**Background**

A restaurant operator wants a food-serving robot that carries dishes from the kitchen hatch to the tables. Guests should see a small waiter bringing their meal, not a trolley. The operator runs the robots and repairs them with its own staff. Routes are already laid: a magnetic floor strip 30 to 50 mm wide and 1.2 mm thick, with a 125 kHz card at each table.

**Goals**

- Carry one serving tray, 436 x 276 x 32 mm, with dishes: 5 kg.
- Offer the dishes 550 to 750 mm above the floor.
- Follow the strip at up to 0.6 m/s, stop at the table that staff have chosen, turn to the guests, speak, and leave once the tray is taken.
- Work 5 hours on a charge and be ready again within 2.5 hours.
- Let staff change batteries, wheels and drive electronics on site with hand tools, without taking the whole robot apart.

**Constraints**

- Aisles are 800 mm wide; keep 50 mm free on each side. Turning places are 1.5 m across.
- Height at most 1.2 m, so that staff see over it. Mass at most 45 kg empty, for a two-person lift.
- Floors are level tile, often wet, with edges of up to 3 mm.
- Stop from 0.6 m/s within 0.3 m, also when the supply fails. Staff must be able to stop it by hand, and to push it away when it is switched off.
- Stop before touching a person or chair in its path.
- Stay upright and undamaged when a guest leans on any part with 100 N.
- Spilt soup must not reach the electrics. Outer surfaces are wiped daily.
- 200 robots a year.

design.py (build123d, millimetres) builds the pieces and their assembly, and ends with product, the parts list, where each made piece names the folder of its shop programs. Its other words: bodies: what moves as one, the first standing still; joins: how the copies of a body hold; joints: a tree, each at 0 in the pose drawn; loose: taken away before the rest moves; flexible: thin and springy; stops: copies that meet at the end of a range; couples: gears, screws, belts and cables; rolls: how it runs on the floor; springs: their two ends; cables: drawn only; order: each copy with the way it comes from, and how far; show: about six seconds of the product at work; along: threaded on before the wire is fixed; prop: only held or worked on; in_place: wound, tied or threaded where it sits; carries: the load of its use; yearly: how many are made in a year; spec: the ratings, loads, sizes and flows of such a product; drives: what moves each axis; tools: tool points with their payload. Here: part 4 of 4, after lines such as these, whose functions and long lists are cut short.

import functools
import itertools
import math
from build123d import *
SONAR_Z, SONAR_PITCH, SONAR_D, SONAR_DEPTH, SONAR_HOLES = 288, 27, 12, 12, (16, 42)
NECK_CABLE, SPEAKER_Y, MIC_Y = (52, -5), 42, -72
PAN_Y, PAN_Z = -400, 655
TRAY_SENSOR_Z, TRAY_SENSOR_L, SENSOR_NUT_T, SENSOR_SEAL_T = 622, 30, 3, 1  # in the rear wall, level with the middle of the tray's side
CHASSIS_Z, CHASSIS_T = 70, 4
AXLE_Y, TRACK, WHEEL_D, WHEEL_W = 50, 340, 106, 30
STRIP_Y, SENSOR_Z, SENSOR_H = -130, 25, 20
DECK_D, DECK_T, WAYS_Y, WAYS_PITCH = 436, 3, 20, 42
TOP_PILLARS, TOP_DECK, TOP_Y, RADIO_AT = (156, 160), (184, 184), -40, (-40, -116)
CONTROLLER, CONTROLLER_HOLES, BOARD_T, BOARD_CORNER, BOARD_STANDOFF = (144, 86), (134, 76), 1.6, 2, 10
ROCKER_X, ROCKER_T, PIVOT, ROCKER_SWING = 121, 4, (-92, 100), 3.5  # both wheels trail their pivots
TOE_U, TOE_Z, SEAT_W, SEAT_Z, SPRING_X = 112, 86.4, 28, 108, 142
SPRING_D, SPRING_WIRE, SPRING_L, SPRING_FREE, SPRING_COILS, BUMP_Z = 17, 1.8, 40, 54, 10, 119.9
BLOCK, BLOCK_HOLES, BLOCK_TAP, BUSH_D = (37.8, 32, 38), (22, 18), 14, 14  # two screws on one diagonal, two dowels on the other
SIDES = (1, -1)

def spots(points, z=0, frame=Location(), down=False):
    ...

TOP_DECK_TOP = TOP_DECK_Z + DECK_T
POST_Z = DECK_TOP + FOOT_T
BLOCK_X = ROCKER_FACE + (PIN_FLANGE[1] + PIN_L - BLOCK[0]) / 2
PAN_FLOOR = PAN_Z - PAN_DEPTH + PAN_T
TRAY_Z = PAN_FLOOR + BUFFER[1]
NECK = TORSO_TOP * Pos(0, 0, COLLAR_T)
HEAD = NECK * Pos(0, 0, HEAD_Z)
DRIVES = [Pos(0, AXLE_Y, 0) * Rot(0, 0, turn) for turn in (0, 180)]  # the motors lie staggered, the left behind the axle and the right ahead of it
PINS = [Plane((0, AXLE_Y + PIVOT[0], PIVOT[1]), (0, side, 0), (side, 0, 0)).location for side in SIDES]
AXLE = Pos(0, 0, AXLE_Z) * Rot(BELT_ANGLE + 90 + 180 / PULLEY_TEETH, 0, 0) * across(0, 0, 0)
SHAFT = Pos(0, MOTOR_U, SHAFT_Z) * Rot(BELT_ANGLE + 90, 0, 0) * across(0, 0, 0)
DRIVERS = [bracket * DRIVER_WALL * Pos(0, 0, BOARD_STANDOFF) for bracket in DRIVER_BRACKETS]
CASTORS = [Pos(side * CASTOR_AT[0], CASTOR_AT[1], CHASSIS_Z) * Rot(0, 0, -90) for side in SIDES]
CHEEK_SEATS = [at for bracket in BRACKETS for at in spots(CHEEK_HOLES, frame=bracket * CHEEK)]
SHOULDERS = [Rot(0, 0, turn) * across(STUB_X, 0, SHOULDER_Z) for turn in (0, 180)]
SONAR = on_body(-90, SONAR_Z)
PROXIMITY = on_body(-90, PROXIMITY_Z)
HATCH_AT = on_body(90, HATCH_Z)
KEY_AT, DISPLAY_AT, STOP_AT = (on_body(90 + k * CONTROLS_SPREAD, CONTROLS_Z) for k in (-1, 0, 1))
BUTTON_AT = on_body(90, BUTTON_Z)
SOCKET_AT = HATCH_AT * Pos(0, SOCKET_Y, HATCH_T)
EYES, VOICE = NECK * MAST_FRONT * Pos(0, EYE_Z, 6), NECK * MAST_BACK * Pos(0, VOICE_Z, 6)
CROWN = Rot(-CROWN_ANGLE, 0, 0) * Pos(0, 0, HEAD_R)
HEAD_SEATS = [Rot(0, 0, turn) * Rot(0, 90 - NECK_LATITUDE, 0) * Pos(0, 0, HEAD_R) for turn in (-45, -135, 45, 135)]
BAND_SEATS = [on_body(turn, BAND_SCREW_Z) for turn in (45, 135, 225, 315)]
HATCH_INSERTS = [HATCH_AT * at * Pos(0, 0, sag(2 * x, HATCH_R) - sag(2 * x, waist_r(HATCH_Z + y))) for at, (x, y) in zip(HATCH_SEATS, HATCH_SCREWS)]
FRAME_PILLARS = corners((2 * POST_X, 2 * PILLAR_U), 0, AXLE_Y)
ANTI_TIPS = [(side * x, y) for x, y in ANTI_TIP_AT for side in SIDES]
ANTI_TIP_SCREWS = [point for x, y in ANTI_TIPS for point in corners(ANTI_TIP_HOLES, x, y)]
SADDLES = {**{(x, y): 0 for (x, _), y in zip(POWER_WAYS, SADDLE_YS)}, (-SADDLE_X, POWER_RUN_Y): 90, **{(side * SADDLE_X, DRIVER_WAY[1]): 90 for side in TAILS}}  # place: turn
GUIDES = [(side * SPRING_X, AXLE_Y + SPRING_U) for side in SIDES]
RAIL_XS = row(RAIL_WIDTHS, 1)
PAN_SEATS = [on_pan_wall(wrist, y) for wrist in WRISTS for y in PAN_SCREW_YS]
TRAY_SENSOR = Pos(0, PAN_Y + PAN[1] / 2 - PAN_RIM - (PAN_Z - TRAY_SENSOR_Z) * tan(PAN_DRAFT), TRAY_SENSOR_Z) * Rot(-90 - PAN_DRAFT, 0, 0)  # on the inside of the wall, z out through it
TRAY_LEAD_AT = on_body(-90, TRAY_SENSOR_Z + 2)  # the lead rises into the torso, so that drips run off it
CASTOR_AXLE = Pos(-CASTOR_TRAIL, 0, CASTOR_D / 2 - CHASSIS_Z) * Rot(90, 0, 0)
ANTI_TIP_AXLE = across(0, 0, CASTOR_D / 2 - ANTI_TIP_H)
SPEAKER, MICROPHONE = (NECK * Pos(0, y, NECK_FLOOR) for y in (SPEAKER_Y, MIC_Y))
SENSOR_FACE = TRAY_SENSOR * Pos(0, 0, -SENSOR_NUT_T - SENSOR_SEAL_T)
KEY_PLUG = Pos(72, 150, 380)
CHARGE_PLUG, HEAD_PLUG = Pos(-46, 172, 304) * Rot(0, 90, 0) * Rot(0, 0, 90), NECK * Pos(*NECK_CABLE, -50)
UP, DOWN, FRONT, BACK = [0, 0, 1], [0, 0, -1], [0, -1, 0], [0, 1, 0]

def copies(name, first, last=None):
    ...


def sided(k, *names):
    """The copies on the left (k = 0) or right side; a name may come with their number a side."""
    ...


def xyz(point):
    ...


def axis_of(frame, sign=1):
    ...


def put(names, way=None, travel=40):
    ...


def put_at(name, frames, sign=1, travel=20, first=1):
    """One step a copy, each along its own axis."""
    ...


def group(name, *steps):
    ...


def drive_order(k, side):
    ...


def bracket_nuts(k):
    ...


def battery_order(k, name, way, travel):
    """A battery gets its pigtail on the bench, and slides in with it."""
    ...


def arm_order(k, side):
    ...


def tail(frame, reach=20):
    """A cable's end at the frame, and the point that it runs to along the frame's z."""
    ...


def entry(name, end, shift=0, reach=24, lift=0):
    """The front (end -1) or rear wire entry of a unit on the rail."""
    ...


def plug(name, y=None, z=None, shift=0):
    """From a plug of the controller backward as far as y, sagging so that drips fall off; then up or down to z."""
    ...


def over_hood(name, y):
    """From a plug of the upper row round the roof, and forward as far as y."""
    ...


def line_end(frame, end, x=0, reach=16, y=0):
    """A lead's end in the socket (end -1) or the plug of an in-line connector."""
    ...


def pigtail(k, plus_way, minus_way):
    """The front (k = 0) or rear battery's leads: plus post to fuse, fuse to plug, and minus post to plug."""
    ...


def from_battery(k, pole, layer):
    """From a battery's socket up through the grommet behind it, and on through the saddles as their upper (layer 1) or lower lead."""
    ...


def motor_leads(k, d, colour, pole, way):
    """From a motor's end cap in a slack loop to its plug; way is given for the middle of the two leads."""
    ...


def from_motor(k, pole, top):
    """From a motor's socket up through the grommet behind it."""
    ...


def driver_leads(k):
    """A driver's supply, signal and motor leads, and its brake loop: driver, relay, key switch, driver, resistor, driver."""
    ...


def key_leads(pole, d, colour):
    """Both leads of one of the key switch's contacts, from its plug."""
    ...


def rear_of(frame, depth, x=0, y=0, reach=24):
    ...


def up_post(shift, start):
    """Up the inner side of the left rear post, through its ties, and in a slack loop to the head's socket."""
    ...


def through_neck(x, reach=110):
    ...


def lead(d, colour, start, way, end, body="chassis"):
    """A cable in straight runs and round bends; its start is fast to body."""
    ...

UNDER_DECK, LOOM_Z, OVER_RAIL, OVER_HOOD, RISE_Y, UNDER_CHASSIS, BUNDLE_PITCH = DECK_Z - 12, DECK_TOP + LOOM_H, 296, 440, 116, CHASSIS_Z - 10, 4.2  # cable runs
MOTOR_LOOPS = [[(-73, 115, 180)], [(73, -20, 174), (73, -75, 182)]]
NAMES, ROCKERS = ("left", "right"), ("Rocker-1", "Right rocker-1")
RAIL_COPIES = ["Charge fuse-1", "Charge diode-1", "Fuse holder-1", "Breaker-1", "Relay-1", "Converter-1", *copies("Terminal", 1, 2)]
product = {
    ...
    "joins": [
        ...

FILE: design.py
        *[[copy, "Pan-1", "glue"] for copy in ("Front trim-1", *copies("Side trim", 1, 2), *copies("Corner guard", 1, 2), *copies("Buffer", 1, 6))],
        ["Lap band-1", "Waist-1", "glue"], ["Sonar holder-1", "Waist-1", "glue"], ["Visor-1", "Head front-1", "glue"], ["Head hoop-1", "Head front-1", "glue"],
        # The radio and the pigtails' fuse holders stick on foam tape; the eye lamps are the lit dots of the bought panel
        ["Speaker-1", "Neck-1", "glue"], ["Microphone-1", "Neck-1", "glue"], ["Radio-1", "Top deck-1", "glue"], ["Eye lamps-1", "Eye panel-1", "glue"], ["Display-1", "Torso-1", "snap"],
        ["Charge socket cap-1", "Charge socket-1", "press"], *[[copy, "Post-2", "tie"] for copy in copies("Cable tie", 1, 2)],
        ["Plate-1", "Tray-1", "rests"], ["Bowl-1", "Tray-1", "rests"], ["Bowl lid-1", "Bowl-1", "rests"],
    ],
    "joints": [
        *[joint for side, drive, pin, castor in zip(NAMES, DRIVES, PINS, CASTORS) for joint in (
            {"name": f"{side} rocker", "type": "hinge", "on": "chassis", "moves": f"{side} rocker", "at": xyz(pin * Pos(0, 0, BLOCK_X + BLOCK[0] / 2)), "axis": [1, 0, 0], "range": [-ROCKER_SWING, ROCKER_SWING]},
            {"name": f"{side} wheel", "type": "hinge", "on": f"{side} rocker", "moves": f"{side} wheel", "at": xyz(drive * AXLE * Pos(0, 0, TRACK / 2)), "axis": [1, 0, 0]},
            {"name": f"{side} motor", "type": "hinge", "on": f"{side} rocker", "moves": f"{side} motor shaft", "at": xyz(drive * SHAFT * Pos(0, 0, ROCKER_X)), "axis": [1, 0, 0]},
            {"name": f"{side} castor swivel", "type": "hinge", "on": "chassis", "moves": f"{side} castor fork", "at": xyz(castor), "axis": UP},
            {"name": f"{side} castor wheel", "type": "hinge", "on": f"{side} castor fork", "moves": f"{side} castor wheel", "at": xyz(castor * CASTOR_AXLE), "axis": [1, 0, 0]})],
        *[{"name": f"anti-tip wheel {n}", "type": "hinge", "on": "chassis", "moves": f"anti-tip wheel {n}", "at": xyz(at * ANTI_TIP_AXLE), "axis": [1, 0, 0]} for n, at in enumerate(spots(ANTI_TIPS, CHASSIS_Z), 1)],
        {"name": "stop button", "type": "slide", "on": "chassis", "moves": "stop head", "at": xyz(STOP_AT), "axis": axis_of(STOP_AT, -1), "range": [0, 5]},
        {"name": "main key", "type": "hinge", "on": "chassis", "moves": "key", "at": xyz(KEY_AT), "axis": axis_of(KEY_AT, -1), "range": [-45, 45]},  # freewheel, off, on
        {"name": "table button", "type": "slide", "on": "chassis", "moves": "button cap", "at": xyz(BUTTON_AT), "axis": axis_of(BUTTON_AT, -1), "range": [0, 1.5]},
        {"name": "tray", "type": "slide", "on": "chassis", "moves": "tray", "at": [0, PAN_Y, TRAY_Z], "axis": UP, "range": [0, 120], "loose": True},
    ],
    "stops": [{"joint": f"{side} rocker", "at": angle, "between": [ROCKERS[k], stop]} for k, side in enumerate(NAMES) for angle, stop in ((-ROCKER_SWING, "Chassis-1"), (ROCKER_SWING, f"Spring guide-{k + 1}"))],
    "springs": [{"copy": f"Spring-{k + 1}", "from": [f"{side} rocker", [*GUIDES[k], SEAT_Z]], "to": ["chassis", [*GUIDES[k], SEAT_Z + SPRING_L]]} for k, side in enumerate(NAMES)],
    "couples": [{"follows": f"{side} motor", "drive": f"{side} wheel", "between": sided(k, "Motor pulley", "Wheel pulley"), "belt": f"Belt-{k + 1}"} for k, side in enumerate(NAMES)],
    "drives": [{"joint": f"{side} wheel", "by": sided(k, "Gearmotor", "Gearmotor shaft"), "rated": 1.47, "peak": 3.2, "speed": 900} for k, side in enumerate(NAMES)],
    "rolls": {"along": FRONT, "wheels": [["left wheel", "Tyre-1"], ["right wheel", "Tyre-2"], ["left castor wheel", "Castor wheel-1"], ["right castor wheel", "Castor wheel-2"]]},
    "tools": [{"on": "Pan-1", "at": [0, PAN_Y, PAN_FLOOR], "payload_kg": 5}],
    "carries": [{"on": ["Pan-1"], "newtons": 49}],
    # Rails. Battery: two LiFePO4 blocks in series, 25.6 V 22 Ah, through the 15 A fuse, the 10 A breaker and the key switch to the terminals.
    # Each block's pigtail has boots on both posts, a 20 A fuse beside the plus post and a clip; its socket is screwed under the deck. From there the loom, with the series link, runs on top of the deck in saddles.
    # Charge: 6 A from the 10 A socket through its own 8 A fuse and a blocking diode, so that the socket is dead without a charger.
    # Motor rail: 25.6 V, 6.4 A at most, from the plus terminal through the relay's first pole to both drivers. Each DRV8871 limits its gearmotor to 3.2 A (1.6 A rated).
    # Logic rail: 5 V 1 A from the controller's regulator, for encoders, card reader, sonar, proximity and tray sensors, radio, display and button. The strip sensor takes 25.6 V, 60 mA.
    # Head rail: 5 V 3 A from the converter, for the eye panel and the voice module, which drives the speaker and reads the microphone.
    # Stop: the button's NC contact lies in the relay's coil circuit, in series with a transistor that the controller drops on a lost strip, a stalled encoder, a watchdog reset or a plugged-in charger.
    # Brake: when the relay drops, or the key is off, its second and third poles close each motor on a 3.9 ohm 50 W resistor on the chassis, which takes 42 W at most (pushed at 0.83 m/s). This needs no supply.
    # It stops 45 kg from 0.83 m/s in 0.3 m on dry and 0.4 m on wet tile. Travel is set to 0.6 m/s at most, and from 1 m before an obstacle to 0.2 m/s, from which the stop takes 0.06 m.
    # Obstacles: the pan stands out ahead of both sensors, so the sonar slows the robot at a reading of 1.4 m, and it or the proximity sensor stops the robot at 0.7 m.
    # Freewheel: turned left from off, the key opens both brake loops with its two NC contacts while the supply stays off, and the robot is pushed by hand.
    # There is no holding brake, so the robot is for level floors. Laden and under way it takes an edge of 3 mm, and a mat of 6 mm in two such steps; anything higher on its route needs a ramp.
    # Each sensor, encoder and control has the controller's keyed plug of its own name, and its cable or pair of leads below.
    "cables": [
        *pigtail(0, [], []), *pigtail(1, [(-104, 212, 166)], [(-106, 215, 176)]),
        lead(3.5, "red", from_battery(0, 1, 1), [(-30, -40, 232), (-42, -20, 232)], from_battery(1, -1, -1)),  # series link
        lead(3.5, "red", from_battery(1, 1, 1), [], entry("Fuse holder", -1)),
        lead(3.5, "black", from_battery(0, -1, -1), [(50, -44, 230), (54, 40, 228)], entry("Minus terminal", -1, -4, 18)),
        lead(3, "red", entry("Fuse holder", 1, 2), [], entry("Breaker", 1, -2)),
        lead(3, "red", entry("Breaker", -1, 0, 16), [(RAIL_XS["Breaker"], 55, 286), (62, 140, 286)], line_end(KEY_PLUG, -1, -6, y=-3)),
        lead(3, "red", entry("Plus terminal", 1, 4, 28), [(66, 160, 300)], line_end(KEY_PLUG, -1, -6, y=3)),
        *key_leads(-1, 3, "red"), *key_leads(0, 2, "blue"), *key_leads(1, 2, "blue"),
        lead(3, "red", entry("Plus terminal", 1, 0, 34), [], entry("Relay", 1, 4, 34)),
        lead(2, "red", entry("Plus terminal", 1, -4, 18), [], entry("Converter", 1, 6, 18)),
        lead(2, "black", entry("Minus terminal", 1, -3, 23, -2), [], entry("Converter", 1, -6, 23, -2)),
        *driver_leads(0), *driver_leads(1),
        lead(2, "red", entry("Plus terminal", -1, 0, 12), [(RAIL_XS["Plus terminal"], 59, 281)], plug("Supply", z=281, shift=-1.25)),
        lead(2, "black", entry("Minus terminal", -1, 4, 11, 2), [(RAIL_XS["Minus terminal"] + 4, 60, 291)], plug("Supply", z=291, shift=1.25)),
        lead(3, "grey", entry("Relay", 1, -4, 20), [(RAIL_XS["Relay"] - 4, 159, OVER_RAIL)], plug("Relay coil", z=OVER_RAIL)),
        lead(3, "green", entry("Minus terminal", -1, 4, 16, -2), [(91, 40, POST_Z + 23), (91, FRAME_PILLARS[1][1], POST_Z + 23)], tail(Pos(*FRAME_PILLARS[1], POST_Z + 3), 20)),  # bonds the frame and decks to 0 V
        *[lead(2, "yellow", plug("Stop", RISE_Y, 620, 1.25 * k), [], rear_of(STOP_AT, 45, 5, 14 * k)) for k in SIDES],
        *[motor_leads(k, d, colour, pole, MOTOR_LOOPS[k]) for k in (0, 1) for d, colour, pole in ((4, "black", -1), (3, "grey", 1))],  # motor pair and encoder
        *[lead(3, "grey", from_motor(k, 1, OVER_RAIL), [], plug(f"{side.capitalize()} encoder", z=OVER_RAIL)) for k, side in enumerate(NAMES)],
        lead(3, "black", tail(Pos(0, STRIP_Y, SENSOR_Z + SENSOR_H + 6), 16), [(0, -100, UNDER_CHASSIS), (-5, AXLE_Y, UNDER_CHASSIS), (-5, AXLE_Y, 170), (-4, WAYS_Y, UNDER_DECK + 2), (-4, WAYS_Y, OVER_RAIL)], plug("Strip sensor", z=OVER_RAIL)),
        lead(3, "black", tail(Pos(0, AXLE_Y, SENSOR_Z + SENSOR_H + 6), 119), [(4, WAYS_Y, UNDER_DECK + 2), (4, WAYS_Y, OVER_RAIL)], plug("Card reader", z=OVER_RAIL)),
        lead(3, "grey", rear_of(SONAR, SONAR_DEPTH + BOARD_T + 6, reach=28), [], over_hood("Sonar", -160)),
        lead(3, "black", rear_of(PROXIMITY, 45), [], over_hood("Proximity", -120)),
        lead(3, "grey", tail(Pos(*RADIO_AT, TOP_DECK_TOP + 14), 22), [], over_hood("Radio", -90)),
        lead(3, "black", tail(SENSOR_FACE * Pos(0, 0, TRAY_SENSOR_L), 5), [(TRAY_LEAD_AT * Pos(0, 0, z)).position for z in (6, -30)], over_hood("Tray sensor", -60)),
        *[lead(2, "grey", plug("Display", RISE_Y, 620, 1.5 * k), [], rear_of(DISPLAY_AT, 20, -4 * k)) for k in SIDES],  # supply pair and data pair
        *[lead(2, "blue", plug("Button", RISE_Y, 680, 1.5 * k), [], rear_of(BUTTON_AT, 30, -4 * k)) for k in SIDES],  # contact pair and lamp pair
        *[lead(d, colour, rear_of(SOCKET_AT, 12, 0, -4 * k, 26 - 6 * k), [], line_end(CHARGE_PLUG, 1, 6 * k)) for k, (d, colour) in enumerate(((2, "grey"), (3, "red"), (3, "black")), -1)],
        lead(3, "red", line_end(CHARGE_PLUG, -1, 0, 19), [], entry("Charge fuse", 1, 0, 28)),
        lead(3, "black", line_end(CHARGE_PLUG, -1, 6, 18), [(-80, 178, 250), (0, 184, 240), (RAIL_XS["Minus terminal"] + 3, 172, 240)], entry("Minus terminal", 1, 3, 18)),
        lead(2, "grey", line_end(CHARGE_PLUG, -1, -6, 12), [(-74, 130, OVER_RAIL + 8)], plug("Charger", z=OVER_RAIL + 8)),
        lead(3, "red", entry("Charge fuse", -1, 0, 16), [], entry("Charge diode", -1, 0, 16)),
        lead(3, "red", entry("Charge diode", 1), [], entry("Fuse holder", 1, -2)),
        lead(4, "black", entry("Converter", -1, 0, 24), [(RAIL_XS["Converter"], 47, 272), (90, 112, 272), *up_post(2, 330)], line_end(HEAD_PLUG, -1, 3, 30)),  # two cores
        lead(3, "grey", plug("Head", RISE_Y), up_post(-3, 440), line_end(HEAD_PLUG, -1, -3, 30)),
        lead(4, "black", through_neck(4.5), [], rear_of(EYES, 5, 3, reach=40)),
        lead(3, "black", through_neck(-4.5, 95), [], tail(VOICE * Pos(-9, 17, 8), 30)),
        lead(3, "grey", through_neck(0), [], rear_of(EYES, 5, -1, reach=30)),
        lead(3, "grey", rear_of(EYES, 5, -5, reach=32), [], tail(VOICE * Pos(0, 17, 8))),
        *[lead(1.2, colour, tail(VOICE * Pos(-6 - k, -17, 8)), [(SPEAKER * Pos(2 * k, -16, 40)).position], tail(SPEAKER * Pos(5 * k, 0, 17), 18)) for k, colour in zip(SIDES, ("red", "black"))],
        *[lead(1.2, colour, tail(VOICE * Pos(6 + k, -17, 8), 14), [(NECK * Pos(-52 - k, y, 42 + k)).position for y in (-25, MIC_Y)], tail(MICROPHONE * Pos(2 * k, 0, 6.7), 20)) for k, colour in zip(SIDES, ("red", "black"))],
    ],
    "order": [
        put("Chassis-1"), put("Chassis grommet-1", UP), put(copies("Buffer", 7, 10), UP), put(copies("Skirt bracket", 1, 2), UP), put(copies("Deck fitting screw", 3, 6), UP),
        *[put(sided(k, "Castor plate", "Castor fork", "Castor wheel"), DOWN) for k in (0, 1)], put(copies("Castor screw", 1, 8), DOWN, 20),
        *[put(sided(k, "Anti-tip fork", "Anti-tip wheel"), DOWN) for k in range(len(ANTI_TIPS))], put(copies("Anti-tip screw", 1, len(ANTI_TIP_SCREWS)), DOWN, 20),
        put(copies("Skid", 1, 2), DOWN), put(copies("Skid screw", 1, 2), UP),
        put(["End stop-1", *copies("Brake resistor", 1, 2)], UP), put(copies("End stop screw", 1, 2) + copies("Resistor screw", 1, 4), UP),
        *[step for k, sensor in enumerate(("Strip sensor", "Card reader")) for step in (
            group(sensor, put(f"{sensor}-1"), put(sided(k, "Sensor hanger"), UP), put(sided(k, ("Sensor screw", 2)), UP)), put(f"@{sensor}", DOWN))],
        put(copies("Hanger screw", 1, 4), DOWN, 12),
        *[step for k, side in enumerate(NAMES) for step in drive_order(k, side)],
        put(copies("Pillar", 1, 6), UP), put(copies("Pillar foot screw", 1, 6), DOWN), put("Battery cradle-1", DOWN), put(copies("Cradle screw", 1, 4), DOWN),
        *[group(f"{side} driver bracket", put(sided(k, "Driver bracket")), put(bracket_nuts(k), DOWN, 10), put(sided(k, ("Board standoff", 4)), axis_of(DRIVERS[k], -1))) for k, side in enumerate(NAMES)],
        group("middle deck", put("Middle deck-1"), put(copies("Clinch nut", 1, 6), DOWN), put(copies("Grommet", 1, 7) + copies("Buffer", 11, 16) + copies("Wire saddle", 1, len(SADDLES)), UP),
              put(copies("Power socket", 1, 2) + copies("Motor socket", 1, 2), DOWN), put(copies("Socket screw", 1, 8), DOWN),
              put(copies("Pillar", 7, 10), UP), put(copies("Pillar foot screw", 7, 10), DOWN), put(copies("Skirt standoff", 1, 4), UP),
              *[put(f"@{side} driver bracket", DOWN) for side in NAMES], put(copies("Deck fitting screw", 7, 10), UP),
              put("Rail-1", UP), put(copies("Deck fitting screw", 1, 2), UP), put(RAIL_COPIES, UP)),
        put("@middle deck", UP, 100), put(copies("Deck screw", 1, 2), UP), put("Motor plug-1", BACK, 150), put("Motor plug-2", FRONT, 200),
        put("Top deck-1", UP), put("Radio-1", UP),
        group("controller", put("Drip hood-1"), put(copies("Board standoff", 9, 12), FRONT), put("Controller-1", BACK, 60), put(copies("Board screw", 9, 12), BACK)),
        put("@controller", UP), put(copies("Deck screw", 3, 6), UP),
        group("frame", put("Crossbar-1"), put(copies("Side rail", 1, 2), DOWN), put(copies("Post", 1, 4), DOWN), put(copies("Frame foot", 1, 2), DOWN), *put_at("Shoulder plate", SHOULDERS),
              put("Neck tube-1", UP), put("Neck spider-1", UP), *put_at("Dowel", SHOULDERS)),
        put("@frame", UP, 220), put(copies("Frame screw", 1, 4), UP), {"put": copies("Cable tie", 1, 2), "in_place": "tied"},
        *battery_order(0, "front battery", FRONT, 200), put("End stop-2", FRONT), put(copies("End stop screw", 3, 4), UP), *battery_order(1, "rear battery", BACK, 100),
        {"put": ["Front battery strap-1", "Battery strap-1"], "in_place": "tied"}, put("Power plug-1", FRONT, 80), put("Power plug-2", BACK, 60),
        group("waist", put("Waist-1"), put("Waist seal-1", DOWN), put("Lap band-1", UP), *put_at("Panel insert", HATCH_INSERTS), put("Sonar holder-1", axis_of(SONAR, -1)), put("Sonar-1", axis_of(SONAR, -1)),
              put(copies("Sonar screw", 1, 4), axis_of(SONAR, -1))),
        put("@waist", UP, 650), put(copies("Skirt washer", 1, 4), UP, 20), put(copies("Skirt screw", 1, 4), UP, 20),
        *[put(sided(k, name), axis_of(DRIVERS[k]), 100) for k in (0, 1) for name in ("Motor driver", ("Board screw", 4))],  # as in service: only the front skirt is off
        put("Skirt-1", FRONT, 320), put("Rear skirt-1", BACK, 220), *put_at("Cheek screw", CHEEK_SEATS),
        group("torso", put("Torso-1"), put("Torso grommet-1", axis_of(TRAY_LEAD_AT)),
              *[step for frame, outside, *inside in (
                  (PROXIMITY, ["Proximity sensor-1"], "Proximity sensor nut-1"), (KEY_AT, ["Key switch-1", "Key-1"], "Key switch nut-1", "Key switch contacts-1"),
                  (STOP_AT, ["Stop button-1", "Stop button head-1"], "Stop button nut-1", "Stop button contacts-1"), (BUTTON_AT, ["Table button-1", "Table button cap-1"], "Table button nut-1"), (DISPLAY_AT, ["Display-1"]))
                for step in (put(outside, axis_of(frame), 60), *[put(copy, axis_of(frame, -1), 50) for copy in inside])]),
        put("@torso", UP, 420), *put_at("Band screw", BAND_SEATS),  # the band's pilot holes are spotted through the torso's at this step
        put(["Key lead socket-1", "Key lead plug-1"], BACK, 100),
        *[step for k, side in enumerate(NAMES) for step in arm_order(k, side)],
        group("pan", put("Pan-1"), put("Tray sensor-1", axis_of(TRAY_SENSOR)), put("Tray sensor nut-2", axis_of(TRAY_SENSOR)), put("Tray sensor seal-1", axis_of(TRAY_SENSOR, -1)), put("Tray sensor nut-1", axis_of(TRAY_SENSOR, -1))),
        put("@pan", FRONT, 250), *put_at("Pan screw", PAN_SEATS, -1), put(copies("Buffer", 1, 6), UP),
        put("Front trim-1", FRONT), put("Side trim-1", [1, 0, 0]), put("Side trim-2", [-1, 0, 0]), put("Corner guard-1", [1, -1, 0]), put("Corner guard-2", [-1, -1, 0]),
        group("face", put("Head front-1"), put("Visor-1", axis_of(VOICE), 150), put("Head hoop-1", axis_of(VOICE))),
        group("head bracket", put("Head bracket-1"), put(copies("Head standoff", 1, 4), axis_of(VOICE)), put(copies("Head standoff", 5, 8), axis_of(EYES))),
        group("head", put("Neck-1"), put(copies("Neck insert", 1, 4), axis_of(NECK, -1)), put(copies("Neck insert", 5, 6), axis_of(NECK)), *put_at("Head insert", [HEAD * at for at in HEAD_SEATS]),
              put(["Speaker-1", "Microphone-1"], axis_of(NECK)), put("@head bracket", axis_of(NECK)), put(copies("Neck screw", 5, 6), axis_of(NECK), 15),
              put(["Eye panel-1", "Eye lamps-1"], axis_of(EYES)), put(copies("Head board screw", 1, 4), axis_of(EYES)), put("Voice module-1", axis_of(VOICE)), put(copies("Head board screw", 5, 8), axis_of(VOICE)),
              put("@face", axis_of(EYES), 260), put("Head back-1", axis_of(VOICE), 150), *put_at("Head screw", [HEAD * at for at in HEAD_SEATS]), put("Crown screw-1", axis_of(HEAD * CROWN))),
        group("collar", put("Collar-1"), put("Grommet-8", axis_of(NECK)), put("@head", axis_of(NECK)), put(copies("Neck screw", 1, 4), axis_of(NECK, -1))),
        put(["Head socket-1", "Head plug-1"], axis_of(NECK), 80), put("@collar", axis_of(NECK)), put(copies("Collar screw", 1, 8), axis_of(NECK), 20),
        put(["Charge lead socket-1", "Charge lead plug-1"], BACK, 80),  # the last leads are plugged into the controller through the service opening
        group("rear panel", put("Rear panel-1"), put("Charge socket-1", axis_of(SOCKET_AT)), put("Charge socket nut-1", axis_of(SOCKET_AT, -1)), put("Charge socket cap-1", axis_of(SOCKET_AT))),
        put("@rear panel", axis_of(HATCH_AT)), *put_at("Panel screw", HATCH_INSERTS),
        put("Tray-1", UP, 80), put(["Plate-1", "Bowl-1"], UP, 80), put("Bowl lid-1", UP),
    ],
    "show": [
        {"light": True, "seconds": 0.5},
        {"move": {"roll": 800}, "seconds": 2},
        {"move": {"tray": 120}, "seconds": 1},
        {"move": {"tray": 0}, "seconds": 0.8},
        {"move": {"roll": 1500}, "seconds": 2},
    ],
    "spec": {"grams": 40000, "volts": 25.6, "watts": 50, "run_hours": 5},
}
